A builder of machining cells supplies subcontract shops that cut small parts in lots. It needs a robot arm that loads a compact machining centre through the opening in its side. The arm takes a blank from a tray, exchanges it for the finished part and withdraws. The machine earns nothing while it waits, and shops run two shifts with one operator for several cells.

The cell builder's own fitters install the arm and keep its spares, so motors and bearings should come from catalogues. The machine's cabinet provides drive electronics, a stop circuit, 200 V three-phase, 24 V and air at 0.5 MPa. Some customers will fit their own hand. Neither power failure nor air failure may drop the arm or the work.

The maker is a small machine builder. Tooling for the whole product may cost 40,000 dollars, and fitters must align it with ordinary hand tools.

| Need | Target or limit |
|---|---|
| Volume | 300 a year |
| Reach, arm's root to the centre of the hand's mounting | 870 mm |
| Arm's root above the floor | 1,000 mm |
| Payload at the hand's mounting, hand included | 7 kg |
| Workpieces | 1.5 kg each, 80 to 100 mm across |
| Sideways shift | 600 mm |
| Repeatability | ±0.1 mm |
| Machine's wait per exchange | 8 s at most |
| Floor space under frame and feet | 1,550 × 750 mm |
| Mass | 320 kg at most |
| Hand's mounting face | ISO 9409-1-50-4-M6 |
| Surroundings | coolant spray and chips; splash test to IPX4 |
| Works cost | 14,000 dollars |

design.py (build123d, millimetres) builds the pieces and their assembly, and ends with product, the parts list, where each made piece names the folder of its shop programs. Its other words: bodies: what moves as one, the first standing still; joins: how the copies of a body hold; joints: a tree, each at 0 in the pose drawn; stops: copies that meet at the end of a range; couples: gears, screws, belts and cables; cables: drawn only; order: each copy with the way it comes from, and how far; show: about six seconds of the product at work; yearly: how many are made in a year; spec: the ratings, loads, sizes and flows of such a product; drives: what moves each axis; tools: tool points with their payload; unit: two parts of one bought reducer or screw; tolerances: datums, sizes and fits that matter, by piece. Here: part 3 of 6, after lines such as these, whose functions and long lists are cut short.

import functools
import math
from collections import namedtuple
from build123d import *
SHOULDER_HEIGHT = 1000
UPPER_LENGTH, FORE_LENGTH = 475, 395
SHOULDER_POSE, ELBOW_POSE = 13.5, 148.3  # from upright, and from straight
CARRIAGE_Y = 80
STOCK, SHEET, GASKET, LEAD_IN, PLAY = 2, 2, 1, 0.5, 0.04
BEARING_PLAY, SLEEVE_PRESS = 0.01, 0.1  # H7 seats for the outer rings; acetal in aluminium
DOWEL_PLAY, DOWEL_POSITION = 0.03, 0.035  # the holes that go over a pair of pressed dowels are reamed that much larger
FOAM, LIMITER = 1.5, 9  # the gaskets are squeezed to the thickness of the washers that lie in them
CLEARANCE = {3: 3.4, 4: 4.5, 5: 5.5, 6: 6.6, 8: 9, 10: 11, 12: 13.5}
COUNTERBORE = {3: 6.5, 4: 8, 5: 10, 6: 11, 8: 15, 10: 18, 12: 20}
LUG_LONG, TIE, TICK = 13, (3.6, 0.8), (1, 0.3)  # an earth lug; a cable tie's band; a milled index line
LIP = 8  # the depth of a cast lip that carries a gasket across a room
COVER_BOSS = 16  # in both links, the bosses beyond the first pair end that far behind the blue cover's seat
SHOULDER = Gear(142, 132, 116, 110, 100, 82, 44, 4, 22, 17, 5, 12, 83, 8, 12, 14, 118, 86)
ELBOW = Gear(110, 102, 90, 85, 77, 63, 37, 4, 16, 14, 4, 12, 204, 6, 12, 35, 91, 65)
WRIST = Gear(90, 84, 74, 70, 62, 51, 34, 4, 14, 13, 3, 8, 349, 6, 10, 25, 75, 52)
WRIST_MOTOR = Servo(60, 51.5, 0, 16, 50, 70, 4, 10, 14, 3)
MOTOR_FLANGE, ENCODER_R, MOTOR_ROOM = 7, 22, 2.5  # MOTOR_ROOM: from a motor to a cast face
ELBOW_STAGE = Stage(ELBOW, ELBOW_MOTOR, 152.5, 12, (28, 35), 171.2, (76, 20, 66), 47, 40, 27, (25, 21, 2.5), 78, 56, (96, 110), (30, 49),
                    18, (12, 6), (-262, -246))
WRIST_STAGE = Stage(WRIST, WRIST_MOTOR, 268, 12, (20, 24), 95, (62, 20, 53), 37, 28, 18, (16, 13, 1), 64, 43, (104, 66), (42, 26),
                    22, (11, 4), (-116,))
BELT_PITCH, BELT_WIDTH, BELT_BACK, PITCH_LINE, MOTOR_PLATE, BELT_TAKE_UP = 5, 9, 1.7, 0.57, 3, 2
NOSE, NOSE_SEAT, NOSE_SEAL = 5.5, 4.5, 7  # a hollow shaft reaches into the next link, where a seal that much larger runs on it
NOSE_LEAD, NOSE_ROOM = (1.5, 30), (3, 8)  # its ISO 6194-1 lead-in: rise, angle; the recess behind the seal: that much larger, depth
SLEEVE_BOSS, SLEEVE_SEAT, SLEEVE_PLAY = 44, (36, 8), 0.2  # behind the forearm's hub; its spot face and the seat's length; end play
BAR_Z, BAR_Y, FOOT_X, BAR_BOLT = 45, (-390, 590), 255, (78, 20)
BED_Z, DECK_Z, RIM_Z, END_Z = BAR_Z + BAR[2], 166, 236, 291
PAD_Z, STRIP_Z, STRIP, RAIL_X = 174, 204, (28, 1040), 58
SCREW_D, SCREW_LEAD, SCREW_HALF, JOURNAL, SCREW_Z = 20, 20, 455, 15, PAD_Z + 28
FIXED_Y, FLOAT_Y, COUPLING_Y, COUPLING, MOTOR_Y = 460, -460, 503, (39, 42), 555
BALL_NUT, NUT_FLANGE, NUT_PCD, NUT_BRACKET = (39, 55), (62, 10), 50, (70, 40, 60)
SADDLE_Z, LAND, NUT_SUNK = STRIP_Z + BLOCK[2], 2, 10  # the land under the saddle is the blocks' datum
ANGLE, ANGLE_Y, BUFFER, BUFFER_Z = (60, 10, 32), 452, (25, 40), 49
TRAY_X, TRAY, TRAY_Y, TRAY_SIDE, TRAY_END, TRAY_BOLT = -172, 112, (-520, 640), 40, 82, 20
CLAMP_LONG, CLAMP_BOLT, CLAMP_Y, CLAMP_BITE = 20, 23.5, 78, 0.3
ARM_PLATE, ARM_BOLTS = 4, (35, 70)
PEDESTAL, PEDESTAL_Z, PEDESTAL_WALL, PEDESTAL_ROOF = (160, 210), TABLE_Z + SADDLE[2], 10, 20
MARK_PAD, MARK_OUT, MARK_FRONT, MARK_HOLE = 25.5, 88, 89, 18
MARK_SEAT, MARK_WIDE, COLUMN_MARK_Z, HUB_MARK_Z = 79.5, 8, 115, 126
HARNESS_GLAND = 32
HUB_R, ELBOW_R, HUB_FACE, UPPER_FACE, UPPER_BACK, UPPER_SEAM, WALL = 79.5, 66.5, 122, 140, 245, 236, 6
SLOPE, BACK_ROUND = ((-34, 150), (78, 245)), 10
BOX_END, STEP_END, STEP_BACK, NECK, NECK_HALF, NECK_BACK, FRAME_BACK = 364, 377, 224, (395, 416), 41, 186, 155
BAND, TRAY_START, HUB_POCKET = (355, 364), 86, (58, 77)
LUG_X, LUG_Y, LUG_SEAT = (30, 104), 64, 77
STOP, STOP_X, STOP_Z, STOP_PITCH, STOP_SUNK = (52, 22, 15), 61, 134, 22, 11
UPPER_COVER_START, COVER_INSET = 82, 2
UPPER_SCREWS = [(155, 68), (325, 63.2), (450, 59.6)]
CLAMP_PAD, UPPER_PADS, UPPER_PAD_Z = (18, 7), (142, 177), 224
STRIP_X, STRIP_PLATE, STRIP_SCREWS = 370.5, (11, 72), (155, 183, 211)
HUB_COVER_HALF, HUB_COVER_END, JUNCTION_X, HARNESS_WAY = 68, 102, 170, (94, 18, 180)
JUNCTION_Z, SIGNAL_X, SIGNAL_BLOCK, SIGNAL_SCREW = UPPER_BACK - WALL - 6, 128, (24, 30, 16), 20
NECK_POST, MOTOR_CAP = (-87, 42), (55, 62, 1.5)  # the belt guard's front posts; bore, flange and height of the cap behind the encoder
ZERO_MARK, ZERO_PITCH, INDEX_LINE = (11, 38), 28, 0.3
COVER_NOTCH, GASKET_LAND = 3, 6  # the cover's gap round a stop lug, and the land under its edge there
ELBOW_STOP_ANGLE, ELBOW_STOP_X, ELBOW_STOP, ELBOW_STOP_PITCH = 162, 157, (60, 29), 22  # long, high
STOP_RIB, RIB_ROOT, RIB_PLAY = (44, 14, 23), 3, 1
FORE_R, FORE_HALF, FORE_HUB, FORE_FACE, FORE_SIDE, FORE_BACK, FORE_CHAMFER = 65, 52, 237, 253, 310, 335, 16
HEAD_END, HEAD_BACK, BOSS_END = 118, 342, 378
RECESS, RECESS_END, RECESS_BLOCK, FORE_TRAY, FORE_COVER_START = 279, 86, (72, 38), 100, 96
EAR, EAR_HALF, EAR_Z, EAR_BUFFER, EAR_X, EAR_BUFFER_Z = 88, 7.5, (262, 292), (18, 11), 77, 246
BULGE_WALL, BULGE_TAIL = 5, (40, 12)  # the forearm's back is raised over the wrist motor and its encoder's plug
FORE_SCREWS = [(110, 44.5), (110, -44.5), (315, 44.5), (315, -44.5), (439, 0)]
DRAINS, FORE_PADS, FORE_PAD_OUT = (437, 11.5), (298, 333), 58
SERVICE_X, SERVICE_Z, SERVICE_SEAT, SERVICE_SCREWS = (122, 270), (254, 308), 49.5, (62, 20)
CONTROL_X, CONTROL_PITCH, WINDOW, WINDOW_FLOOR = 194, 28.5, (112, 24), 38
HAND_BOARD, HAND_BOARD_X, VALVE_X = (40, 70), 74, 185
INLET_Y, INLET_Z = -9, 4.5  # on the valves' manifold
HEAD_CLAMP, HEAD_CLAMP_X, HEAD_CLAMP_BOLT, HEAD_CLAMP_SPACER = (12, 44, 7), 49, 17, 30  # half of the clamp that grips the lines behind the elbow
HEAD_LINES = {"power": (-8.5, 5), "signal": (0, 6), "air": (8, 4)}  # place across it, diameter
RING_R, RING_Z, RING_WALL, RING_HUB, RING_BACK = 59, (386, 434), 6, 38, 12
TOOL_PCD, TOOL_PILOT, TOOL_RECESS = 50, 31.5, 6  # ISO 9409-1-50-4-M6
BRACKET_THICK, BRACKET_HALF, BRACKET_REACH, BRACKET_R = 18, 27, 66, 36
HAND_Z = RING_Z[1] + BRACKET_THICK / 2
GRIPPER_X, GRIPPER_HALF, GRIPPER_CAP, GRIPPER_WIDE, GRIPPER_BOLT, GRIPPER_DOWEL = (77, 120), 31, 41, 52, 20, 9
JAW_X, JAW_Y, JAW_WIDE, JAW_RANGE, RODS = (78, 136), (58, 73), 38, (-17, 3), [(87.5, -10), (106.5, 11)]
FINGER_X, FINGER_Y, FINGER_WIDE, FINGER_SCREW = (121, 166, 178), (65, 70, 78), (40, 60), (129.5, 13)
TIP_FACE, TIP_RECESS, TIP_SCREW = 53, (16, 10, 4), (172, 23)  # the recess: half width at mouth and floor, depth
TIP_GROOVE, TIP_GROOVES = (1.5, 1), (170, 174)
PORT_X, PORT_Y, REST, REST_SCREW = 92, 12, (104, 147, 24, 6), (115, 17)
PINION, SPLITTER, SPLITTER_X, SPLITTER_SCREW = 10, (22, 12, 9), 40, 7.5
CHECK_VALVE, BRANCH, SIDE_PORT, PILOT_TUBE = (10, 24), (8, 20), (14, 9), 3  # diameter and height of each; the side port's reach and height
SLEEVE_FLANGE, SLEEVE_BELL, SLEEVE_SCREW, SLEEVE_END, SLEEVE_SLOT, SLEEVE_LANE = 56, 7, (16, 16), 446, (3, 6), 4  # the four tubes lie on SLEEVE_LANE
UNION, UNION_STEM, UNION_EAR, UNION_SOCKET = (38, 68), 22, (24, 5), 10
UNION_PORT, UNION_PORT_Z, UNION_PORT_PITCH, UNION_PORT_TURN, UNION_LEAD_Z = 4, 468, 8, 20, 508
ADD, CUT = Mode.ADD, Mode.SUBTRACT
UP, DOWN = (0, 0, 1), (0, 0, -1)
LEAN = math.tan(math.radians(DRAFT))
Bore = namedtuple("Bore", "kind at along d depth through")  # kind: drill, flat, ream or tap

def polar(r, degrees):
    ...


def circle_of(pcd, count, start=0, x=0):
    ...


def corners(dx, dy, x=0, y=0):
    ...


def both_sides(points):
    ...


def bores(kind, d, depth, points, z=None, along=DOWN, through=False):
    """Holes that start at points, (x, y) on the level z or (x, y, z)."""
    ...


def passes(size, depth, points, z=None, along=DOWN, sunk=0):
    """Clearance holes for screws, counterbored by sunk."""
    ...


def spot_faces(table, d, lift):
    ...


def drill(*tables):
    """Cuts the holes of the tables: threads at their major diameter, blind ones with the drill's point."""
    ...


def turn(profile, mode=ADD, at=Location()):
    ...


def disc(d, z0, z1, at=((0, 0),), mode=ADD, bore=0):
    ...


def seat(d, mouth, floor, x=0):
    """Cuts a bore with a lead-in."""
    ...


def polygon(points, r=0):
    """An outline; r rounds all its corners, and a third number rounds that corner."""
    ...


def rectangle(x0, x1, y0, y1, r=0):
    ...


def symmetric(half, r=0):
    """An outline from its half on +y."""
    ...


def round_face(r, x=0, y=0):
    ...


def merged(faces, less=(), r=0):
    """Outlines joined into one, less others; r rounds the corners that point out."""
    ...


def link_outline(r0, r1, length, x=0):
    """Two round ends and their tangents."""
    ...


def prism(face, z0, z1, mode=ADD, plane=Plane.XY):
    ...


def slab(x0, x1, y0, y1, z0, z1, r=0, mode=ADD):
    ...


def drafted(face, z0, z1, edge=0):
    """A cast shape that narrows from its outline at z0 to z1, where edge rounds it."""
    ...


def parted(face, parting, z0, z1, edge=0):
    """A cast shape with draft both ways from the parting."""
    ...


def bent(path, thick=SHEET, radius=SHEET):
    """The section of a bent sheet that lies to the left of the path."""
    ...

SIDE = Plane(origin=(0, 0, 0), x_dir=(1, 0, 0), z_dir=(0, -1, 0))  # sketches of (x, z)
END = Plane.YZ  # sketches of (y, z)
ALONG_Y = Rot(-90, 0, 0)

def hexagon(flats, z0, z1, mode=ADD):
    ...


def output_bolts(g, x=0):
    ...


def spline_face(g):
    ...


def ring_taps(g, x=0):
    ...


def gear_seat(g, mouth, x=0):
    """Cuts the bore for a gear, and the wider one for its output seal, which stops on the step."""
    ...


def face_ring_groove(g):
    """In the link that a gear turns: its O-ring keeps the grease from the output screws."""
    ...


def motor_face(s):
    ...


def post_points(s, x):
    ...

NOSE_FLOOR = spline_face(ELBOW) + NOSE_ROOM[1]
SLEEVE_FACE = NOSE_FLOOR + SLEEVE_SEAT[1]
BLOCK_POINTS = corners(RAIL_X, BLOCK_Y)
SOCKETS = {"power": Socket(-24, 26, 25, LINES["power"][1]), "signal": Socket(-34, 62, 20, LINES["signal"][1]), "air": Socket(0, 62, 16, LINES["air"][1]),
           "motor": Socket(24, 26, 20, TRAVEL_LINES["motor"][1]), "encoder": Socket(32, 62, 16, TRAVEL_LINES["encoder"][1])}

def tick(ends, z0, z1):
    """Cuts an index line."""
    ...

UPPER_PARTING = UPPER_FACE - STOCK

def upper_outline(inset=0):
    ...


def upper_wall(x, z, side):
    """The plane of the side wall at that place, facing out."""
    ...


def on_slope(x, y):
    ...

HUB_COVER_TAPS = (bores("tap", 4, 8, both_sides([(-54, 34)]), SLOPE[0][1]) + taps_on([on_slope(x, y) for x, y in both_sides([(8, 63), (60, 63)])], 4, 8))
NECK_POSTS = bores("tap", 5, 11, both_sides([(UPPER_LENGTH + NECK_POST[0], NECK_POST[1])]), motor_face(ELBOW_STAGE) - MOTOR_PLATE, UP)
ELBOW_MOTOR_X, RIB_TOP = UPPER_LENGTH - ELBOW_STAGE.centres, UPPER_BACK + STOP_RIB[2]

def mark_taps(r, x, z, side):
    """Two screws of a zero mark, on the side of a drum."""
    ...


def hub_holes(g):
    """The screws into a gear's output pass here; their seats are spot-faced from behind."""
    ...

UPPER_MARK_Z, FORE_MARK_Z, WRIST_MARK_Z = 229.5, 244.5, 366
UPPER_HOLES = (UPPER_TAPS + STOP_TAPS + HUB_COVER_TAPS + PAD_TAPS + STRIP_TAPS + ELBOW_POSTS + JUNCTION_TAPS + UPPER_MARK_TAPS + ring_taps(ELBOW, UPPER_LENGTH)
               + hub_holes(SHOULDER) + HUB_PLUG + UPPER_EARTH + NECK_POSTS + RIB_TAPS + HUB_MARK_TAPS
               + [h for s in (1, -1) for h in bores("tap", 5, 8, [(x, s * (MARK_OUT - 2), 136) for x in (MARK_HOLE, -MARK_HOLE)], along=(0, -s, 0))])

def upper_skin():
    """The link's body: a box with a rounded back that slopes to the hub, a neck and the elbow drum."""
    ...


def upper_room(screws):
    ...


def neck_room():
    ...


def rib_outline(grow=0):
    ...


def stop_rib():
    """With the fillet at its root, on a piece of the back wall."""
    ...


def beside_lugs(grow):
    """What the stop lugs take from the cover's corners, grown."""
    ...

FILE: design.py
@functools.cache
def upper_arm_body():
    z, face = UPPER_PARTING, HUB_FACE - STOCK
    pocket = merged([round_face(HUB_POCKET[0]), rectangle(0, HUB_POCKET[1], -HUB_POCKET[0], HUB_POCKET[0])], r=12)
    with BuildPart() as p:
        add(upper_skin())
        add(drafted(round_face(HUB_R), z, face))
        add(Pos(ELBOW_STOP_X, 0, UPPER_BACK) * stop_rib())
        for side in (1, -1):
            lug = rectangle(*LUG_X, *sorted((side * LUG_Y, side * (HUB_R + 1))), 3)
            add([drafted(lug, z, face), drafted(lug, z, STOP_Z + STOP[1] / 2)])
            add(parted(rectangle(-MARK_PAD, MARK_PAD, *sorted((side * 72, side * MARK_OUT)), 2), z, face if side > 0 else 127, 145))
            add(drafted(rectangle(*BAND, *sorted((side * 66, side * (upper_wall(BAND[0], z, 1).origin.Y + 0.8)))), z, UPPER_BACK - BACK_ROUND))
        prism(polygon([(LUG_X[1] - 14, face), (LUG_X[1] + 1, z - 3), (LUG_X[1] + 1, face)]), -90, 90, CUT, SIDE)
        add(drafted(pocket, UPPER_BACK, spline_face(SHOULDER) + SHOULDER.hub + STOCK, 3), mode=CUT)
        add(drafted(rectangle(0, HARNESS_WAY[0], -HARNESS_WAY[1], HARNESS_WAY[1], 6), UPPER_BACK + 1, HARNESS_WAY[2], 3), mode=CUT)
        add(drafted(round_face(ELBOW.od / 2 - STOCK, UPPER_LENGTH), UPPER_SEAM + STOCK, ELBOW.z - ELBOW.plate + STOCK), mode=CUT)
        add(drafted(round_face(ELBOW_STAGE.boss / 2 + 3, UPPER_LENGTH), ELBOW.z, NECK_BACK - WALL - 1), mode=CUT)
    return p.part


@functools.cache
def upper_arm_core():
    """The room under the blue cover, less the gasket's lips beside the stop lugs, the posts for motor and belt guard and the pads of the plug blocks."""
    z, s, floor = UPPER_PARTING, ELBOW_STAGE, UPPER_BACK - WALL
    with BuildPart() as p:
        add(drafted(upper_room(UPPER_SCREWS[:1]), z, floor, 3))
        split(bisect_by=Plane.XY.offset(UPPER_FACE + COVER_BOSS))
        add([drafted(upper_room(UPPER_SCREWS[:2]), z, UPPER_FACE + COVER_BOSS), drafted(neck_room(), z, NECK_BACK - WALL, 3)])
        add(drafted(rectangle(BOX_END - 25, STEP_END - WALL + 0.5, -54, 54, 6), z, STEP_BACK - WALL, 3))
        add([drafted(merged([lip], r=3), UPPER_FACE + LIP, z) for lip in beside_lugs(COVER_NOTCH + GASKET_LAND)], mode=CUT)
        add([drafted(rectangle(x - 7, x + 7, *sorted((y - math.copysign(6, y), math.copysign(80, y))), 5), floor + 1, motor_face(s) - STOCK)
             for x, y in post_points(s, UPPER_LENGTH)], mode=CUT)
        add([drafted(rectangle(h.at.X - 7, h.at.X + 7, *sorted((h.at.Y - math.copysign(6, h.at.Y), math.copysign(80, h.at.Y))), 5), NECK_BACK, h.at.Z - STOCK)
             for h in NECK_POSTS], mode=CUT)
        add([drafted(pad, floor + 1, JUNCTION_Z) for pad in (rectangle(JUNCTION_X - 15, JUNCTION_X + 15, -45, 31, 5),
                                                            rectangle(SIGNAL_X - 8, SIGNAL_X + 8, -SIGNAL_SCREW - 7, SIGNAL_SCREW + 7, 5))], mode=CUT)
    return p.part


def upper_arm_casting():
    return upper_arm_body() - upper_arm_core()


def upper_cover_outline(grow=0):
    return merged([upper_outline(COVER_INSET - 12 * grow) & rectangle(UPPER_COVER_START - grow, 600, -120, 120)], beside_lugs(COVER_NOTCH - grow), 5.5)


def plate_pocket(s, x):
    """Room for a motor plate to slide."""
    dx, dy = s.plate[0] / 2 + BELT_TAKE_UP, s.plate[1] / 2 + 0.5
    return rectangle(x - s.centres - dx, x - s.centres + dx, -dy, dy, 5.5)


def stop_seat():
    return rectangle(STOP_X - STOP[0] / 2 - 2, STOP_X + STOP[0] / 2 + 2, HUB_FACE - 8, STOP_Z + STOP[1] / 2 + 1, 3.5)


def hub_mark_seat():
    return rectangle(-MARK_PAD - 3.5, MARK_PAD + 3.5, HUB_FACE - 9, HUB_MARK_Z + MARK_WIDE / 2 + 0.5, 3.5)


def neck_post_seat(post):
    return merged([rectangle(post.at.X - 13, post.at.X + 13, post.at.Y - 12, post.at.Y + 12) & Face(neck_room().outer_wire().offset_2d(-1))], r=5.5)


def make_upper_arm():
    s = ELBOW_STAGE
    with BuildPart() as p:
        add(upper_arm_casting())
        split(bisect_by=Plane.XY.offset(HUB_FACE))
        prism(upper_cover_outline(1), UPPER_PARTING - 1, UPPER_FACE, CUT)
        prism(plate_pocket(s, UPPER_LENGTH), UPPER_FACE, motor_face(s), CUT)
        disc(2 * ELBOW_R + 2, UPPER_SEAM, UPPER_BACK, [(UPPER_LENGTH, 0)], CUT)
        for side in (1, -1):
            prism(stop_seat(), *sorted((side * LUG_SEAT, side * 95)), CUT, SIDE)
            slab(-30, 30, *sorted((side * (MARK_OUT - 2), side * 95)), HUB_FACE, 146, mode=CUT)
        seat(SHOULDER.spline, HUB_FACE, spline_face(SHOULDER))
        face_ring_groove(SHOULDER)
        gear_seat(ELBOW, UPPER_SEAM, UPPER_LENGTH)
        seat(MOTOR_CAP[0], UPPER_BACK, UPPER_BACK - WALL, ELBOW_MOTOR_X)
        prism(hub_mark_seat(), -95, -MARK_SEAT, CUT, SIDE)
        prism(Pos(ELBOW_STOP_X, 0) * rib_outline(), RIB_TOP, RIB_TOP + STOCK, CUT)
        for post in NECK_POSTS:
            prism(neck_post_seat(post), post.at.Z - STOCK, post.at.Z, CUT)
        drill(UPPER_HOLES)
    return p.part


def make_upper_arm_cover():
    with BuildPart() as p:
        prism(upper_cover_outline(), 0, SHEET)
        drill(passes(5, SHEET, both_sides(UPPER_SCREWS), SHEET))
    return p.part


def make_hub_plug():
    with BuildPart() as p:
        disc(20, -11, 0)
        disc(25, 0, 4)
        prism(polygon(circle_of(10 / math.cos(math.pi / 6), 6)), -3.5, 4, CUT)
    return p.part


def make_motor_cap():
    """The elbow's encoder reaches into it."""
    bore, flange, high = MOTOR_CAP
    with BuildPart() as p:
        disc(flange, 0, high)
        disc(bore + 0.08, 1 - WALL, 0)
        disc(bore - 3, 1 - WALL, high - 1, mode=CUT)
    return p.part


def elbow_stop_outline():
    """Its flanks lie where the two pads on each side of the forearm do at ELBOW_STOP_ANGLE."""
    slant, ends = math.radians(180 - ELBOW_STOP_ANGLE), (-ELBOW_STOP[0] / 2, ELBOW_STOP[0] / 2)
    return symmetric([(x, (UPPER_LENGTH - ELBOW_STOP_X - x) * math.tan(slant) - FORE_PAD_OUT / math.cos(slant)) for x in ends], 2)


ELBOW_STOP_HOLES = passes(5, ELBOW_STOP[1] - STOP_RIB[2], [(k * ELBOW_STOP_PITCH / 2, 0) for k in (1, -1)], ELBOW_STOP[1])


def make_elbow_stop_block():
    """Urethane, 80 Shore A. A blow at full speed and load, 26 J with rotor and weight, squeezes 60 cm3 by 11 against the rib: 4.7 kN; its screws take none."""
    with BuildPart() as p:
        prism(elbow_stop_outline(), 0, ELBOW_STOP[1])
        prism(rib_outline(RIB_PLAY), 0, STOP_RIB[2], CUT)
        chamfer(p.faces().sort_by(Axis.Z)[0].inner_wires()[0].edges(), RIB_ROOT - RIB_PLAY)
        drill(ELBOW_STOP_HOLES)
    return p.part


def limiter_holes(points):
    """Keyholes in a gasket, open to its edge, that keep the washers captive."""
    disc(LIMITER, 0, FOAM, points, CUT)
    disc(6, 0, FOAM, [(x, y + math.copysign(4, y)) if y else (x + 4, y) for x, y in points], CUT)


def make_upper_arm_gasket():
    with BuildPart() as p:
        prism(upper_cover_outline(), 0, FOAM)
        prism(merged([upper_outline(WALL + 9) & rectangle(TRAY_START + 3, 600, -90, 90)], beside_lugs(COVER_NOTCH + GASKET_LAND), 4), 0, FOAM, CUT)
        limiter_holes(both_sides(UPPER_SCREWS))
    return p.part


HUB_GLAND, HUB_COVER_BEND = on_slope(2, 0), 3

def make_hub_cover():
    """It follows the slope behind the shoulder, over the gear's bolts, bedded in liquid gasket; the harness enters here."""
    half, narrow = HUB_COVER_HALF, HUB_POCKET[0] - 1
    with BuildPart() as p:
        prism(bent([(-half, SLOPE[0][1]), *SLOPE, (HUB_COVER_END, UPPER_BACK)], radius=HUB_COVER_BEND), -half, half, plane=SIDE)
        for s in (1, -1):
            prism(polygon([(-half, s * 30), (-half, s * half), (-26, s * half), (-26, s * narrow), (-44, s * narrow)]), SLOPE[0][1], SLOPE[0][1] + 11, CUT)
            prism(polygon([(0, s * narrow), (14, s * narrow), (38, s * half), (0, s * half)]), -1, 4, CUT, on_slope(SLOPE[0][0], 0))
        drill([Bore("drill", h.at, -h.along, CLEARANCE[4], SHEET, True) for h in HUB_COVER_TAPS],
              [Bore("drill", HUB_GLAND.origin, HUB_GLAND.z_dir, HARNESS_GLAND + 0.4, SHEET, True)])
    return p.part


def make_stop_block():
    """It lands flat on the column's ledge at STOP_ANGLE, and is hard enough to keep its sunk screw heads off it."""
    with BuildPart() as p:
        slab(-STOP[0] / 2, STOP[0] / 2, -STOP[1] / 2, STOP[1] / 2, 0, STOP[2], 2)
        drill(STOP_HOLES)
    return p.part


STOP_HOLES = passes(4, STOP[2], [(k * STOP_PITCH / 2, 0) for k in (1, -1)], STOP[2], sunk=STOP_SUNK)
PAD_HOLES = passes(4, CLAMP_PAD[1], [(0, 0)], CLAMP_PAD[1], sunk=4)


def make_clamp_pad():
    with BuildPart() as p:
        slab(-CLAMP_PAD[0] / 2, CLAMP_PAD[0] / 2, -CLAMP_PAD[0] / 2, CLAMP_PAD[0] / 2, 0, CLAMP_PAD[1], 1)
        drill(PAD_HOLES)
    return p.part


def make_tab_strip():
    pitch = STRIP_SCREWS[1] - STRIP_SCREWS[0]
    with BuildPart() as p:
        slab(-STRIP_PLATE[0] / 2, STRIP_PLATE[0] / 2, -STRIP_PLATE[1] / 2, STRIP_PLATE[1] / 2, 0, SHEET, 1)
        drill(passes(3, SHEET, [(0, k * pitch / 2) for k in range(-2, 3)], SHEET))
    return p.part


def zero_mark(r):
    """A rolled strip about +y, with an index line through its middle hole."""
    with BuildPart() as p:
        sweep_angle = math.degrees(ZERO_MARK[1] / FORE_R)
        revolve(Rot(0, 0, 90 - sweep_angle / 2) * SIDE.location * rectangle(r, r + SHEET, -ZERO_MARK[0] / 2, ZERO_MARK[0] / 2), Axis.Z, sweep_angle)
        drill([Bore("drill", h.at, h.along, CLEARANCE[3], SHEET + 1, True) for h in mark_taps(r + SHEET, 0, 0, 1)],
              bores("drill", 2.5, SHEET + 1, [(0, r + SHEET, 0)], along=(0, -1, 0), through=True))
        slab(-INDEX_LINE / 2, INDEX_LINE / 2, r + SHEET - INDEX_LINE, r + SHEET + 1, -ZERO_MARK[0], ZERO_MARK[0], mode=CUT)
    return p.part


def make_shoulder_mark():
    """One on the column and one on the upper arm; their lines meet when it is upright."""
    with BuildPart() as p:
        slab(-ZERO_MARK[1] / 2, ZERO_MARK[1] / 2, -MARK_WIDE / 2, MARK_WIDE / 2, 0, SHEET, 1)
        drill(passes(3, SHEET, [(s * ZERO_PITCH / 2, 0) for s in (1, -1)], SHEET), bores("drill", 2.5, SHEET, [(0, 0)], SHEET, through=True))
        slab(-INDEX_LINE / 2, INDEX_LINE / 2, -MARK_WIDE, MARK_WIDE, SHEET - INDEX_LINE, SHEET, mode=CUT)
    return p.part


# ================================================================ Forearm: its service side is -y
FORE_PARTING = FORE_FACE - STOCK
WRIST_MARK_R = round(FORE_HALF - (WRIST_MARK_Z - ZERO_MARK[0] / 2 - FORE_PARTING) * LEAN + 0.05, 1)
FORE_TAPS = bores("tap", 5, 9, FORE_SCREWS, FORE_FACE, UP)
HEAD_POINTS = both_sides([polar(57, 145), polar(57, 75), (HEAD_END - 9, 44)])
HEAD_TAPS = bores("tap", 4, 8.5, HEAD_POINTS, HEAD_BACK)
SERVICE_MIDDLE = sum(SERVICE_Z) / 2
SERVICE_POINTS = corners(*SERVICE_SCREWS, CONTROL_X + 1.5, SERVICE_MIDDLE)
SERVICE_TAPS = bores("tap", 4, 12, [(x, -SERVICE_SEAT, z) for x, z in SERVICE_POINTS], along=(0, 1, 0))
EAR_TAPS = [h for s in (1, -1) for h in bores("tap", 5, EAR_HALF - 0.5, [(-EAR_X, s * (EAR_HALF - 0.5), EAR_BUFFER_Z)], along=(0, -s, 0), through=True)]
WRIST_POSTS = bores("tap", 4, 9, post_points(WRIST_STAGE, FORE_LENGTH), motor_face(WRIST_STAGE), UP)
HEAD_FLOOR, VALVE_FLOOR = RECESS + WALL + 3, FORE_BACK - WALL - 5
HAND_BOARD_TAPS = bores("tap", 3, 6, [(HAND_BOARD_X + x, y) for x, y in corners(HAND_BOARD[0] / 2 - 4, HAND_BOARD[1] / 2 - 4)], HEAD_FLOOR)
HEAD_CLAMP_TAPS = bores("tap", 4, 9.5, both_sides([(HEAD_CLAMP_X, HEAD_CLAMP_BOLT)]), HEAD_FLOOR)
VALVE_TAPS = bores("tap", 4, 7.5, [(VALVE_X + s * 36, 8) for s in (1, -1)], VALVE_FLOOR, UP)
FORE_EARTH = bores("tap", 4, 7.5, [(VALVE_X + 51, 17)], VALVE_FLOOR, UP)
FORE_MARK_TAPS = [h for side in (1, -1) for h in mark_taps(FORE_R, 0, FORE_MARK_Z, side)]
WRIST_MARK_TAPS = [h._replace(depth=5.6, through=True) for h in mark_taps(WRIST_MARK_R, FORE_LENGTH, WRIST_MARK_Z, -1)]
FORE_HOLES = (FORE_TAPS + HEAD_TAPS + SERVICE_TAPS + EAR_TAPS + spot_faces(EAR_TAPS, 19, 1)
              + WRIST_POSTS + HAND_BOARD_TAPS + HEAD_CLAMP_TAPS + VALVE_TAPS + FORE_MARK_TAPS + WRIST_MARK_TAPS
              + ring_taps(WRIST, FORE_LENGTH) + hub_holes(ELBOW) + FORE_EARTH
              + bores("flat", SLEEVE_SEAT[0], STOCK + 1, [(0, 0)], SLEEVE_FACE + STOCK + 1)
              + [h for s in (1, -1) for h in bores("tap", 5, 7, [(x, s * FORE_PAD_OUT, 265) for x in FORE_PADS], along=(0, -s, 0))]
              + bores("drill", 3.3, 3, [(65, -FORE_HALF, z) for z in (267, 293)], along=(0, 1, 0)))


def chamfered(half, side, back, wide):
    """All that lies behind a back with two chamfers."""
    return polygon([(half + 20, side - 20 * (back - side) / wide), (half - wide, back, 8), (wide - half, back, 8),
                    (-half - 20, side - 20 * (back - side) / wide), (-half - 20, 400), (half + 20, 400)])


def fore_room(screws):
    bosses = [round_face(6, *p) for p in screws]
    walls = [rectangle(FORE_TRAY - 1, 116, 38.5, 60), rectangle(FORE_TRAY - 1, 116, -60, -38.5), rectangle(FORE_TRAY, SERVICE_X[1] + 6, -60, 8 - SERVICE_SEAT)]
    return merged([link_outline(FORE_HALF - WALL, FORE_HALF - WALL, FORE_LENGTH) & rectangle(FORE_TRAY, 500, -60, 60)], [*bosses, *walls], 4.5)


def head_outline(inset=0):
    return merged([round_face(FORE_R - inset), rectangle(0, HEAD_END - inset, inset - FORE_HALF, FORE_HALF - inset, 4)])


def head_room():
    return merged([round_face(FORE_R - 8), rectangle(0, HEAD_END - 8, WALL + 2 - FORE_HALF, FORE_HALF - WALL - 2)],
                  [round_face(6, *p) for p in HEAD_POINTS], 4.5)


WRIST_MOTOR_X = FORE_LENGTH - WRIST_STAGE.centres
BULGE_TOP = motor_face(WRIST_STAGE) + WRIST_MOTOR.case + WRIST_MOTOR.encoder + MOTOR_ROOM + BULGE_WALL


def motor_bulge(wall):
    """The room for the back of the wrist motor's case and for its encoder, grown by wall."""
    m, x, (tail, tail_r) = WRIST_MOTOR, WRIST_MOTOR_X, BULGE_TAIL
    half, start = m.frame / 2 + MOTOR_ROOM + wall, FORE_BACK - WALL - 4
    return [drafted(rectangle(x - half - BELT_TAKE_UP, x + half + BELT_TAKE_UP, -half, half, 5 + wall), start,
                    motor_face(WRIST_STAGE) + m.case + MOTOR_ROOM + wall, 2 + wall / 2),
            drafted(link_outline(tail_r + wall, ENCODER_R + MOTOR_ROOM + 0.5 + wall, tail + BELT_TAKE_UP, x - tail), start, BULGE_TOP - BULGE_WALL + wall,
                    2 + wall / 2)]


@functools.cache
def forearm_body():
    z, back, hub_back = FORE_PARTING, HEAD_BACK + STOCK, spline_face(ELBOW) + ELBOW.hub + STOCK
    with BuildPart() as p:
        add(drafted(rectangle(HEAD_END - 20, FORE_LENGTH, -FORE_HALF, FORE_HALF), z, FORE_BACK + 1))
        prism(chamfered(FORE_HALF - 1, FORE_SIDE, FORE_BACK, FORE_CHAMFER), -70, FORE_LENGTH + 60, CUT, END)
        add([drafted(head_outline(), z, back), drafted(round_face(FORE_R), z, FORE_HUB - STOCK),
             drafted(round_face(FORE_HALF, FORE_LENGTH), z, BOSS_END + STOCK)])
        ear = rectangle(-EAR, -FORE_R + 4, -EAR_HALF, EAR_HALF, 2)
        add([drafted(ear, z, FORE_HUB + 1), drafted(ear, z,
            EAR_Z[1]) - Solid.extrude(SIDE.location * Pos(0, 0, -10) * polygon([(-EAR - 1, EAR_Z[0]), (-FORE_R + 4, EAR_Z[1] + 1), (-EAR - 1, EAR_Z[1] + 1)]),
                                      (0, -20, 0))])
        for x in FORE_PADS:
            add([drafted(rectangle(x - 9, x + 9, *sorted((side * 48, side * (FORE_PAD_OUT + STOCK))), 1.5), z, 274) for side in (1, -1)])
        add(motor_bulge(BULGE_WALL))
        add(drafted(head_room(), back, HEAD_FLOOR, 2), mode=CUT)
        well = merged([round_face(ELBOW.out_pcd / 2 + 11)], [rectangle(HEAD_CLAMP_X - 4.5, HEAD_END, -FORE_HALF, FORE_HALF)], 8)
        add(drafted(well, HEAD_FLOOR + 1, hub_back, 3), mode=CUT)
        add(drafted(round_face(SLEEVE_BOSS / 2), hub_back, SLEEVE_FACE + STOCK))
        fillet(p.edges().sort_by_distance((0, SLEEVE_BOSS / 2, hub_back))[0], 2)
        add(drafted(round_face(WRIST.od / 2 - STOCK, FORE_LENGTH), BOSS_END + STOCK, WRIST.z - WRIST.plate + STOCK), mode=CUT)
        add(drafted(round_face(WRIST_STAGE.boss / 2 + 3, FORE_LENGTH), WRIST.z, FORE_BACK - WALL - 2), mode=CUT)
    return p.part


@functools.cache
def forearm_core():
    """The room under the blue cover, less its screws' bosses, the motor's posts and the valves' pad, and the recess under the elbow, which a rib parts."""
    z, s, floor = FORE_PARTING, WRIST_STAGE, FORE_BACK - WALL
    with BuildPart() as p:
        add(drafted(fore_room(FORE_SCREWS[:2]), z, floor))
        prism(chamfered(FORE_HALF - WALL - 1, FORE_SIDE - 1, floor + 0.5, 13), 0, FORE_LENGTH + 60, CUT, END)
        add(motor_bulge(0))
        add(drafted(round_face(FORE_HALF - WALL - 1, FORE_LENGTH), z, WRIST.z - WRIST.plate - 13, 2))
        split(bisect_by=Plane.XY.offset(FORE_FACE + COVER_BOSS))
        add(drafted(fore_room(FORE_SCREWS), z, FORE_FACE + COVER_BOSS))
        add([drafted(rectangle(x - 6, x + 6, *sorted((y - math.copysign(6, y), math.copysign(60, y))), 4), floor + 2, motor_face(s) - STOCK)
             for x, y in post_points(s, FORE_LENGTH)], mode=CUT)
        add(drafted(polygon([(VALVE_X - 43, -10), (VALVE_X + 43, -10), (VALVE_X + 43, 8), (VALVE_X + 59, 8), (VALVE_X + 59, 26), (VALVE_X - 43, 26)], 4),
                    floor + 1, VALVE_FLOOR), mode=CUT)
        for side in (1, -1):
            block = rectangle(RECESS_BLOCK[0], RECESS_END + 9, *sorted((side * RECESS_BLOCK[1], side * FORE_R)), 2)
            add(drafted(merged([rectangle(30, RECESS_END, *sorted((side * 4, side * (FORE_HALF - WALL))))], [round_face(FORE_R + 0.5), block], 3), z, RECESS))
    return p.part


def forearm_casting():
    return forearm_body() - forearm_core()


FORE_FACED = rectangle(FORE_COVER_START - 2, 480, -80, 80)
FORE_WINDOW = rectangle(CONTROL_X - WINDOW[0] / 2, CONTROL_X + WINDOW[0] / 2, SERVICE_MIDDLE - WINDOW[1] / 2, SERVICE_MIDDLE + WINDOW[1] / 2, 6)
SERVICE_FACED = rectangle(SERVICE_X[0] - 1, SERVICE_X[1] + 1, 230, 330)


def make_forearm():
    s = WRIST_STAGE
    with BuildPart() as p:
        add(forearm_casting())
        split(bisect_by=Plane.XY.offset(FORE_HUB))
        split(bisect_by=Plane.XY.offset(BOSS_END), keep=Keep.BOTTOM)
        prism(FORE_FACED, FORE_PARTING - 1, FORE_FACE, CUT)
        prism(plate_pocket(s, FORE_LENGTH), FORE_FACE, motor_face(s), CUT)
        slab(-80, HEAD_END + 5, -80, 80, HEAD_BACK, HEAD_BACK + STOCK, mode=CUT)
        prism(SERVICE_FACED, SERVICE_SEAT, 70, CUT, SIDE)
        prism(FORE_WINDOW, WINDOW_FLOOR, 70, CUT, SIDE)
        for side in (1, -1):
            slab(FORE_PADS[0] - 12, FORE_PADS[1] + 12, *sorted((side * FORE_PAD_OUT, side * 70)), FORE_FACE, 280, mode=CUT)
        seat(ELBOW.spline, FORE_HUB, spline_face(ELBOW))
        face_ring_groove(ELBOW)
        seat(ELBOW.bore + NOSE_SEAL, spline_face(ELBOW), spline_face(ELBOW) + NOSE_SEAT)
        disc(ELBOW.bore + NOSE_ROOM[0], spline_face(ELBOW), NOSE_FLOOR, mode=CUT)
        seat(ELBOW_STAGE.sleeve[0] - SLEEVE_PRESS, NOSE_FLOOR, SLEEVE_FACE)
        gear_seat(WRIST, BOSS_END, FORE_LENGTH)
        drill(FORE_HOLES)
    return p.part


def fore_cover_outline():
    return merged([link_outline(FORE_HALF - COVER_INSET, FORE_HALF - COVER_INSET, FORE_LENGTH) & rectangle(FORE_COVER_START, 500, -60, 60)], r=2)


def make_forearm_cover():
    with BuildPart() as p:
        prism(fore_cover_outline(), 0, SHEET)
        drill(passes(5, SHEET, FORE_SCREWS, SHEET), passes(5, SHEET, both_sides([DRAINS]), SHEET))
    return p.part


def make_forearm_gasket():
    with BuildPart() as p:
        prism(fore_cover_outline(), 0, FOAM)
        prism(link_outline(37, 37, FORE_LENGTH - FORE_TRAY - 42, FORE_TRAY + 42), 0, FOAM, CUT)
        limiter_holes(FORE_SCREWS)
        disc(CLEARANCE[5], 0, FOAM, both_sides([DRAINS]), CUT)  # the valves exhaust here, and what has got in runs out
    return p.part


def make_elbow_cover():
    """It closes the back of the forearm's head."""
    with BuildPart() as p:
        prism(head_outline(1.6), 0, SHEET)
        drill(passes(4, SHEET, HEAD_POINTS, SHEET))
    return p.part


def make_elbow_gasket():
    with BuildPart() as p:
        prism(head_outline(1.6), 0, FOAM)
        prism(head_room(), 0, FOAM, CUT)
        disc(LIMITER, 0, FOAM, HEAD_POINTS, CUT)
    return p.part


def make_elbow_mark():
    return zero_mark(FORE_R)


def make_wrist_mark():
    return zero_mark(WRIST_MARK_R)


CONTROL_POINTS = [(CONTROL_X + (k - 1.5) * CONTROL_PITCH, SERVICE_MIDDLE) for k in range(4)]


def make_service_plate():
    with BuildPart() as p:
        slab(*SERVICE_X, *SERVICE_Z, 0, SHEET, 2)
        drill(passes(4, SHEET, SERVICE_POINTS, SHEET), bores("drill", 16.2, SHEET, CONTROL_POINTS, SHEET, through=True))
    return p.part


def make_service_gasket():
    with BuildPart() as p:
        slab(*SERVICE_X, *SERVICE_Z, 0, FOAM, 2)
        prism(FORE_WINDOW, 0, FOAM, CUT)
        disc(LIMITER, 0, FOAM, SERVICE_POINTS, CUT)
    return p.part


def make_flow_control():
    """A panel-mounted throttle; its two push-in ports face inward."""
    with BuildPart() as p:
        hexagon(18, 0, 4)
        turn([(0, 4), (7.5, 4), (7.5, 10), (5, 10), (5, 11), (0, 11)])
        disc(16, -13, 0)
        disc(4, 11, 17)  # needle
    return p.part


def make_flow_knob():
    with BuildPart() as p:
        turn([(0, 17), (2, 17), (2, 11), (7, 11), (7, 18.5), (5.5, 20), (0, 20)])
    return p.part


VALVE_INLET = bores("tap", 5, 5, [(-41, INLET_Y, INLET_Z)], along=(1, 0, 0))


def make_valve_block():
    """Two double-solenoid 5/2 valves on a manifold, and a pressure switch that reads the supply."""
    with BuildPart() as p:
        slab(-41, 41, -16, 16, 0, 8, 2)
        slab(-31, 31, -16, 16, 8, 14)
        for y in (-8, 8):
            slab(-30, 30, y - 5, y + 5, 14, 26, 1)
        slab(31, 41, -16, -6, 8, 22, 1)  # pressure switch
        drill(passes(4, 8, [(36, 0), (-36, 0)], 8), VALVE_INLET)
    return p.part


def make_head_clamp():
    """One half of a split clamp, with its parting at z = 0. The elbow's twist ends here, before any plug."""
    long, wide, high = HEAD_CLAMP
    with BuildPart() as p:
        slab(-long / 2, long / 2, -wide / 2, wide / 2, 0, high, 2)
        for y, d in HEAD_LINES.values():
            drill(bores("drill", d - CLAMP_BITE, long, [(-long / 2, y, 0)], along=(1, 0, 0), through=True))
        drill(passes(4, high, both_sides([(0, HEAD_CLAMP_BOLT)]), high))
    return p.part


# ================================================================ Hand
TOOL_TAPS = bores("tap", 6, 12, circle_of(TOOL_PCD, 4, 45), RING_Z[1])
TOOL_DOWEL = bores("ream", 6, 7, [(-TOOL_PCD / 2, 0)], RING_Z[1])
RING_NOSE = spline_face(WRIST) - 4
RING_HOLES = (TOOL_TAPS + TOOL_DOWEL + passes(3, WRIST.hub, output_bolts(WRIST), spline_face(WRIST), UP)
              + bores("flat", COUNTERBORE[3], RING_Z[1] - spline_face(WRIST) - WRIST.hub, output_bolts(WRIST), RING_Z[1]))
RING_BORE = WRIST_STAGE.shaft_bore  # it turns clear of the sleeve
RING_TICK = ((RING_R - RING_WALL - 1, 0), (RING_R + 1, 0))  # it faces the wrist mark at the wrist's zero


def ring_profile():
    (z0, z1), c, face = RING_Z, LEAD_IN, spline_face(WRIST)
    seal, step, room, floor = (WRIST.bore + NOSE_SEAL) / 2, face + NOSE_SEAT, (WRIST.bore + NOSE_ROOM[0]) / 2, face + NOSE_ROOM[1]
    return [(seal + c, face), (WRIST.spline / 2, face), (WRIST.spline / 2, RING_NOSE + c), (WRIST.spline / 2 + c, RING_NOSE), (RING_HUB, RING_NOSE),
            (RING_HUB, z0),
            (RING_R - 1, z0), (RING_R, z0 + 1), (RING_R, z1 - 1), (RING_R - 1, z1), (TOOL_PILOT / 2 + c, z1), (TOOL_PILOT / 2, z1 - c),
            (TOOL_PILOT / 2, z1 - TOOL_RECESS),
            (RING_BORE / 2, z1 - TOOL_RECESS), (RING_BORE / 2, floor + c), (RING_BORE / 2 + c, floor), (room, floor), (room, step), (seal, step),
            (seal, face + c)]


def make_wrist_ring():
    with BuildPart() as p:
        turn(ring_profile())
        disc(2 * (RING_R - RING_WALL), RING_Z[0], RING_Z[1] - RING_BACK, mode=CUT, bore=2 * RING_HUB)  # splash trap
        face_ring_groove(WRIST)
        tick(RING_TICK, RING_Z[0], RING_Z[0] + TICK[1])
        drill(RING_HOLES)
    return p.part


def quarter_turn(table):
    """The holes of one gripper's seat, and those of the other's."""
    return table + [h._replace(at=h.at.rotate(Axis.Z, 90), along=h.along.rotate(Axis.Z, 90)) for h in table]


GRIPPER_TAPS = quarter_turn(bores("tap", 5, 13, [(BRACKET_REACH, s * GRIPPER_BOLT, HAND_Z) for s in (1, -1)], along=(-1, 0, 0)))
GRIPPER_DOWELS = quarter_turn(bores("ream", 4, 7, [(BRACKET_REACH, s * GRIPPER_DOWEL, HAND_Z) for s in (1, -1)], along=(-1, 0, 0)))
BRACKET_BACK, STEM_WAY = RING_Z[1] + BRACKET_THICK, UNION_STEM + 1
SPLITTER_TAPS = bores("tap", 3, 7, both_sides([(SPLITTER_X, SPLITTER_SCREW)]), BRACKET_BACK)
UNION_TAPS = bores("tap", 4, 9, both_sides([(0, UNION_EAR[0])]), BRACKET_BACK)
BRACKET_HOLES = (GRIPPER_TAPS + GRIPPER_DOWELS + SPLITTER_TAPS + UNION_TAPS + passes(6, BRACKET_THICK, circle_of(TOOL_PCD, 4, 45), BRACKET_BACK, sunk=7)
                 + bores("ream", 6, 7, [(-TOOL_PCD / 2, 0)], RING_Z[1], UP) + bores("drill", STEM_WAY, BRACKET_THICK + 4, [(0, 0)], BRACKET_BACK, through=True))


def hand_bracket_outline():
    h, reach = BRACKET_HALF, BRACKET_REACH
    return polygon([(-BRACKET_R, -h - 2, 14), (reach - 30, -h - 2, 6), (reach - 26, -h, 6), (reach, -h, 1), (reach, h, 1), (h, h, 8), (h, reach, 1),
                    (-h, reach, 1), (-h, reach - 26, 6), (-BRACKET_R, reach - 44, 8)])


def make_hand_bracket():
    r, z = TOOL_PILOT / 2 - PLAY / 2, RING_Z[1]
    with BuildPart() as p:
        prism(hand_bracket_outline(), z, BRACKET_BACK)
        turn([(0, z), (r, z), (r, z - 4 + LEAD_IN), (r - LEAD_IN, z - 4), (0, z - 4)])
        drill(BRACKET_HOLES)
    return p.part


def union_port(k):
    """Where the tube to a gripper's port leaves the union: z points out."""
    return Rot(0, 0, 90 * (k // 2) - UNION_PORT_TURN * (-1) ** k) * Pos(UNION[0] / 2, 0, UNION_PORT_Z + k * UNION_PORT_PITCH) * Rot(0, 90, 0)


def stator_profile(play=0):
    r, z0, z1 = UNION_STEM / 2 + play, SLEEVE_END - UNION_SOCKET, BRACKET_BACK + UNION[1] - 3 + play
    return [(0, z0), (r, z0), (r, BRACKET_BACK + 3 - play), (r + 2, BRACKET_BACK + 3 - play), (r + 2, z1), (0, z1)]


def make_union_rotor():
    """The housing of a rotary union with a slip ring; it closes the hand bracket's bore."""
    (d, long), (ear, thick), z = UNION, UNION_EAR, BRACKET_BACK
    with BuildPart() as p:
        turn([(0, z), (d / 2, z), (d / 2, z + long - 1), (d / 2 - 1, z + long), (0, z + long)])
        prism(Rot(0, 0, 90) * link_outline(5, 5, 2 * ear, -ear), z, z + thick)
        for k in range(4):
            turn([(0, -1), (4, -1), (4, UNION_PORT), (0, UNION_PORT)], at=union_port(k))
            turn([(0, 0), (2.05, 0), (2.05, UNION_PORT), (0, UNION_PORT)], CUT, union_port(k))
        turn(stator_profile(0.04), CUT)
        drill(passes(4, thick, both_sides([(0, ear)]), z + thick))
    return p.part


def make_union_stator():
    """Its socket carries the sleeve's end, and two keys in it keep it from turning."""
    (outside, bore, _), (slot, deep), floor = WRIST_STAGE.sleeve, SLEEVE_SLOT, SLEEVE_END + 0.5
    with BuildPart() as p:
        turn(stator_profile())
        seat(outside + 0.5, SLEEVE_END - UNION_SOCKET, floor)
        for s in (1, -1):
            slab(*sorted((s * bore / 2, s * (outside / 2 + 1))), 0.2 - slot / 2, slot / 2 - 0.2, floor - deep, floor)
    return p.part


SPACER_THICK = GRIPPER_X[0] - BRACKET_REACH
SPACER_HOLES = passes(5, SPACER_THICK, [(0, s * GRIPPER_BOLT) for s in (1, -1)], SPACER_THICK) + bores("ream", 4 + DOWEL_PLAY, SPACER_THICK,
    [(0, s * GRIPPER_DOWEL) for s in (1, -1)], SPACER_THICK, through=True)


def make_gripper_spacer():
    with BuildPart() as p:
        slab(-GRIPPER_WIDE / 2 - 1, GRIPPER_WIDE / 2 + 1, -GRIPPER_HALF, GRIPPER_HALF, 0, SPACER_THICK, 1)
        drill(SPACER_HOLES)
    return p.part


REST_TAPS = bores("tap", 4, 7.5, both_sides([REST_SCREW]), GRIPPER_WIDE / 2)
PORT_TAPS = bores("tap", 5, 5, both_sides([(PORT_X, PORT_Y)]), GRIPPER_WIDE / 2)
SWITCH_SLOT = 100
PINION_SEAT = Pos(RODS[0][0], 0, 0) * Rot(0, 90, 0)


def pinion_profile(r, play=0):
    side = [(r, 3 + play), (2 + play, 3 + play), (2 + play, 7 + play), (0, 7 + play)]
    return [*[(u, -v) for u, v in reversed(side)], *side]


def make_gripper_pinion():
    """It runs between the two rack rods, so that the jaws move alike."""
    with BuildPart() as p:
        turn(pinion_profile(PINION / 2 - 0.05))
    return p.part


def make_gripper_body():
    (x0, x1), half = GRIPPER_X, GRIPPER_WIDE / 2
    with BuildPart() as p:
        slab(x0, x1, -GRIPPER_HALF, GRIPPER_HALF, -half, half)
        slab(x0 + 1, x1 - 0.5, -GRIPPER_CAP, GRIPPER_CAP, 1 - half, half - 1)  # rod caps
        for x in (81.5, 103, 111.5):
            slab(x - 1.7, x + 1.7, -GRIPPER_HALF, GRIPPER_HALF, -half, 2.5 - half, mode=CUT)
        for z in (-12, 12):
            slab(x1 - 2, x1, -GRIPPER_HALF, GRIPPER_HALF, z - 2, z + 2, mode=CUT)
        slab(SWITCH_SLOT - 2, SWITCH_SLOT + 2, -GRIPPER_HALF, GRIPPER_HALF, half - 2.5, half, mode=CUT)
        for s in (1, -1):
            for x, z in RODS:
                turn([(0, -GRIPPER_CAP), (5.03, -GRIPPER_CAP), (5.03, GRIPPER_CAP), (0, GRIPPER_CAP)], CUT, Pos(x, 0, s * z) * ALONG_Y)
                disc(4.5, 1 - half, 3 - half, [(x - 2 + 3 * (x > 100), s * (GRIPPER_CAP - 4))], CUT)
                drill(bores("flat", 15, 1.5, [(x, s * GRIPPER_CAP, k * z) for k in (1, -1)], along=(0, -s, 0)))  # rod wipers
            turn([(0, -13), (10, -13), (10, 13), (0, 13)], CUT, Pos(RODS[1][0], 0, s * RODS[1][1]) * ALONG_Y)
        turn(pinion_profile(PINION / 2 + 0.4, 0.03), CUT, PINION_SEAT)
        disc(5, -half, 3 - half, both_sides([(PORT_X, PORT_Y)]), CUT)  # plugged ports
        drill(REST_TAPS, PORT_TAPS, passes(5, x1 - x0, [(x1, s * GRIPPER_BOLT, 0) for s in (1, -1)], along=(-1, 0, 0), sunk=5))
        drill(bores("flat", 4, 7, [(x0, s * GRIPPER_DOWEL, 0) for s in (1, -1)], along=(1, 0, 0)),
              bores("flat", 2.5, 3, [(x1, GRIPPER_DOWEL, -6)], along=(-1, 0, 0)))
    return p.part


JAW_TAPS = bores("tap", 4, 10, [(FINGER_SCREW[0], JAW_Y[1], s * FINGER_SCREW[1]) for s in (1, -1)], along=(0, -1, 0))


def make_gripper_jaw():
    """A plate on a rack rod and a piston rod."""
    with BuildPart() as p:
        slab(*JAW_X, *JAW_Y, -JAW_WIDE / 2, JAW_WIDE / 2)
        for x, z in RODS:
            turn([(0, -30), (5, -30), (5, JAW_Y[0]), (0, JAW_Y[0])], at=Pos(x, 0, z) * ALONG_Y)
            drill(bores("flat", 11, JAW_Y[1] - JAW_Y[0], [(x, JAW_Y[1], -z)], along=(0, -1, 0)), bores("flat", 9, 2, [(x, JAW_Y[1], z)], along=(0, -1, 0)))
        turn([(0, 4), (9.95, 4), (9.95, 13 - JAW_RANGE[1]), (0, 13 - JAW_RANGE[1])], at=Pos(RODS[1][0], 0, RODS[1][1]) * ALONG_Y)
        drill(JAW_TAPS)
    return p.part


# Fingers and tips lie flat: z is the jaw's travel.
FINGER_HOLES = passes(4, FINGER_Y[2] - JAW_Y[1], both_sides([FINGER_SCREW]), FINGER_Y[2], sunk=1.5) + passes(4, FINGER_Y[2] - FINGER_Y[1],
                                                                                                             both_sides([TIP_SCREW]), FINGER_Y[2], sunk=4)
TIP_HOLES = bores("drill", 5, 9.5, both_sides([TIP_SCREW]), FINGER_Y[1])  # for M4 heat-set inserts


def finger_outline():
    (x0, x1, x2), (shank, head) = FINGER_X, FINGER_WIDE
    return symmetric([(x0, shank / 2, 1), (x1, shank / 2, 3.5), (x1, head / 2, 1), (x2, head / 2, 1)])


def make_finger():
    with BuildPart() as p:
        prism(finger_outline(), FINGER_Y[0], FINGER_Y[2])
        slab(FINGER_X[0], JAW_X[1], -40, 40, FINGER_Y[0], JAW_Y[1], mode=CUT)  # the jaw's end locates it
        slab(FINGER_X[1] - 0.1, FINGER_X[2], -40, 40, FINGER_Y[0], FINGER_Y[1], mode=CUT)
        drill(FINGER_HOLES)
    return p.part


def tip_outline():
    """In (y, z). Flat work lies on the two lands; round work is centred by the recess's edges, clear of its floor and of the jaw plate."""
    mouth, floor, deep = TIP_RECESS
    side = [(FINGER_WIDE[1] / 2, FINGER_Y[1], 1), (FINGER_WIDE[1] / 2, TIP_FACE, 2), (mouth, TIP_FACE, 3), (floor, TIP_FACE + deep, 4)]
    return polygon([*side, *[(-y, z, r) for y, z, r in reversed(side)]])


def make_fingertip():
    """Polyurethane; it grips with its whole length, and the grooves let the coolant out.

    The two grippers share what the hand leaves of the payload, 1.5 kg each: 22 N in an elbow swing, against 44 N of friction at 0.2.
    Heavier work takes fingers that are shaped to it.
    """
    wide, deep = TIP_GROOVE
    with BuildPart() as p:
        prism(tip_outline(), *FINGER_X[1:], plane=END)
        for x in TIP_GROOVES:
            slab(x - wide / 2, x + wide / 2, -FINGER_WIDE[1], FINGER_WIDE[1], TIP_FACE, TIP_FACE + deep, mode=CUT)
        drill(TIP_HOLES)
    return p.part


@functools.cache
def make_insert(size, long):
    with BuildPart() as p:
        disc(size + 1, -long, 0, bore=size)
    return p.part

def make_work_rest():
    """A blank lies against it before the level gripper closes."""
    x0, x1, half, thick = REST
    with BuildPart() as p:
        prism(symmetric([(x0, half, 2), (x1 - 4, half), (x1, half - 4)]), 0, thick)
        drill(passes(4, thick, both_sides([REST_SCREW]), thick))
    return p.part


def make_push_in_fitting():
    with BuildPart() as p:
        disc(5, -4, 0)
        hexagon(8, 0, 3)
        disc(8, 3, 11)
        disc(4.1, 4, 11, mode=CUT)
        disc(2, -4, 4, mode=CUT)
    return p.part


def port_fitting(d, high):
    """A swivel body on an M5 stud: the line goes into its side, along x, and the pilot tube into its top."""
    reach, z = SIDE_PORT
    with BuildPart() as p:
        disc(5, -4, 0)
        hexagon(d, 0, 3)
        disc(d, 3, high)
        drill(bores("flat", PILOT_TUBE + 0.1, 6, [(0, 0)], high), bores("flat", 2, z + 4, [(0, 0)], -4, UP))
        turn([(0, 2), (3.8, 2), (3.8, reach), (0, reach)], at=Pos(0, 0, z) * Rot(0, 90, 0))
        drill(bores("flat", 4.1, 7, [(reach, 0, z)], along=(-1, 0, 0)), bores("flat", 2, reach, [(reach, 0, z)], along=(-1, 0, 0)))
    return p.part


def make_check_valve():
    """In a gripper's closing port: it shuts that air in until the opening line is fed, whatever happens to supply, tubes or the other gripper."""
    return port_fitting(*CHECK_VALVE)


def make_branch_fitting():
    """In a gripper's opening port; its branch is the check valve's pilot."""
    return port_fitting(*BRANCH)


def make_switch_splitter():
    with BuildPart() as p:
        slab(-SPLITTER[0] / 2, SPLITTER[0] / 2, -SPLITTER[1] / 2, SPLITTER[1] / 2, 0, SPLITTER[2], 2)
        drill(passes(3, SPLITTER[2], [(s * SPLITTER_SCREW, 0) for s in (1, -1)], SPLITTER[2]))
    return p.part


def make_jaw_switch():
    with BuildPart() as p:
        slab(-2, 2, -10, 10, -2.5, 1.5)
    return p.part


# ================================================================ Where everything sits
BED = Pos(0, CARRIAGE_Y, 0)
COLUMN = Plane((0, 0, SHOULDER_HEIGHT), x_dir=(0, 0, 1), z_dir=(0, 1, 0)).location
UPPER = COLUMN * Rot(0, 0, SHOULDER_POSE)
UPPER_END = UPPER * Pos(UPPER_LENGTH, 0, 0)
FORE = UPPER_END * Rot(0, 0, ELBOW_POSE)
FORE_END = FORE * Pos(FORE_LENGTH, 0, 0)
WRIST_POSE = 180 - SHOULDER_POSE - ELBOW_POSE
HAND = FORE_END * Rot(0, 0, WRIST_POSE - 90)
GRIPS = {"level": HAND * Pos(0, 0, HAND_Z), "plumb": HAND * Rot(0, 0, 90) * Pos(0, 0, HAND_Z)}
JAWS = {f"{name} jaw {k}": grip * Rot(180 * (k - 1), 0, 0) for name, grip in GRIPS.items() for k in (1, 2)}
FLIP = Rot(180, 0, 0)


def facing(at, way, x_dir=None):
    return Plane(at, x_dir=x_dir, z_dir=way).location


def screws(frame, table, grip):
    """A screw's place over each hole, grip above its mouth."""
    return [frame * facing(h.at - h.along * grip, -h.along) for h in table]


def each(frames, table, grip):
    return [at for frame in frames for at in screws(frame, table, grip)]


BARS = [BED * Pos(0, y, BAR_Z) for y in BAR_Y]
BLOCKS = [BED * Pos(x, y, STRIP_Z) for x, y in BLOCK_POINTS]
ANGLES = [BED * Rot(0, 0, turned) * Pos(x, ANGLE_Y, STRIP_Z) for turned in (0, 180) for x in (RAIL_X, -RAIL_X)]
SCREW_AXIS = BED * Pos(0, 0, SCREW_Z) * ALONG_Y
TRAVEL_SEAT = BED * facing((0, MOTOR_Y, SCREW_Z), (0, 1, 0), (-1, 0, 0))
TRAVEL_SERVO = TRAVEL_SEAT * Rot(0, 180, 0)
NUT_SEAT = BED * facing((0, NUT_BRACKET[1] / 2, SCREW_Z), (0, 1, 0), (-1, 0, 0))
TRAY_SEAT = BED * Pos(TRAY_X, 0, BED_Z)
SADDLE_SEAT = BED * Pos(0, 0, SADDLE_Z)
COUPLING_SEAT = SCREW_AXIS * Pos(0, 0, COUPLING_Y)
CHAIN_ENDS = {"frame": (BED_Z + SHEET, SHEET), "carriage": (PEDESTAL_Z + ARM_PLATE, ARM_PLATE)}  # top and thickness of the plate under each
SOCKET_SEATS = {line: TRAY_SEAT * facing((s.x, TRAY_Y[0] + SHEET, s.z), (0, -1, 0), (1, 0, 0)) for line, s in SOCKETS.items()}
FOOT_PLACES = [(x, y) for y in BAR_Y for x in (-FOOT_X, FOOT_X)]
SHOULDER_SERVO = COLUMN * Pos(0, 0, SHOULDER.z - SHOULDER.plate)
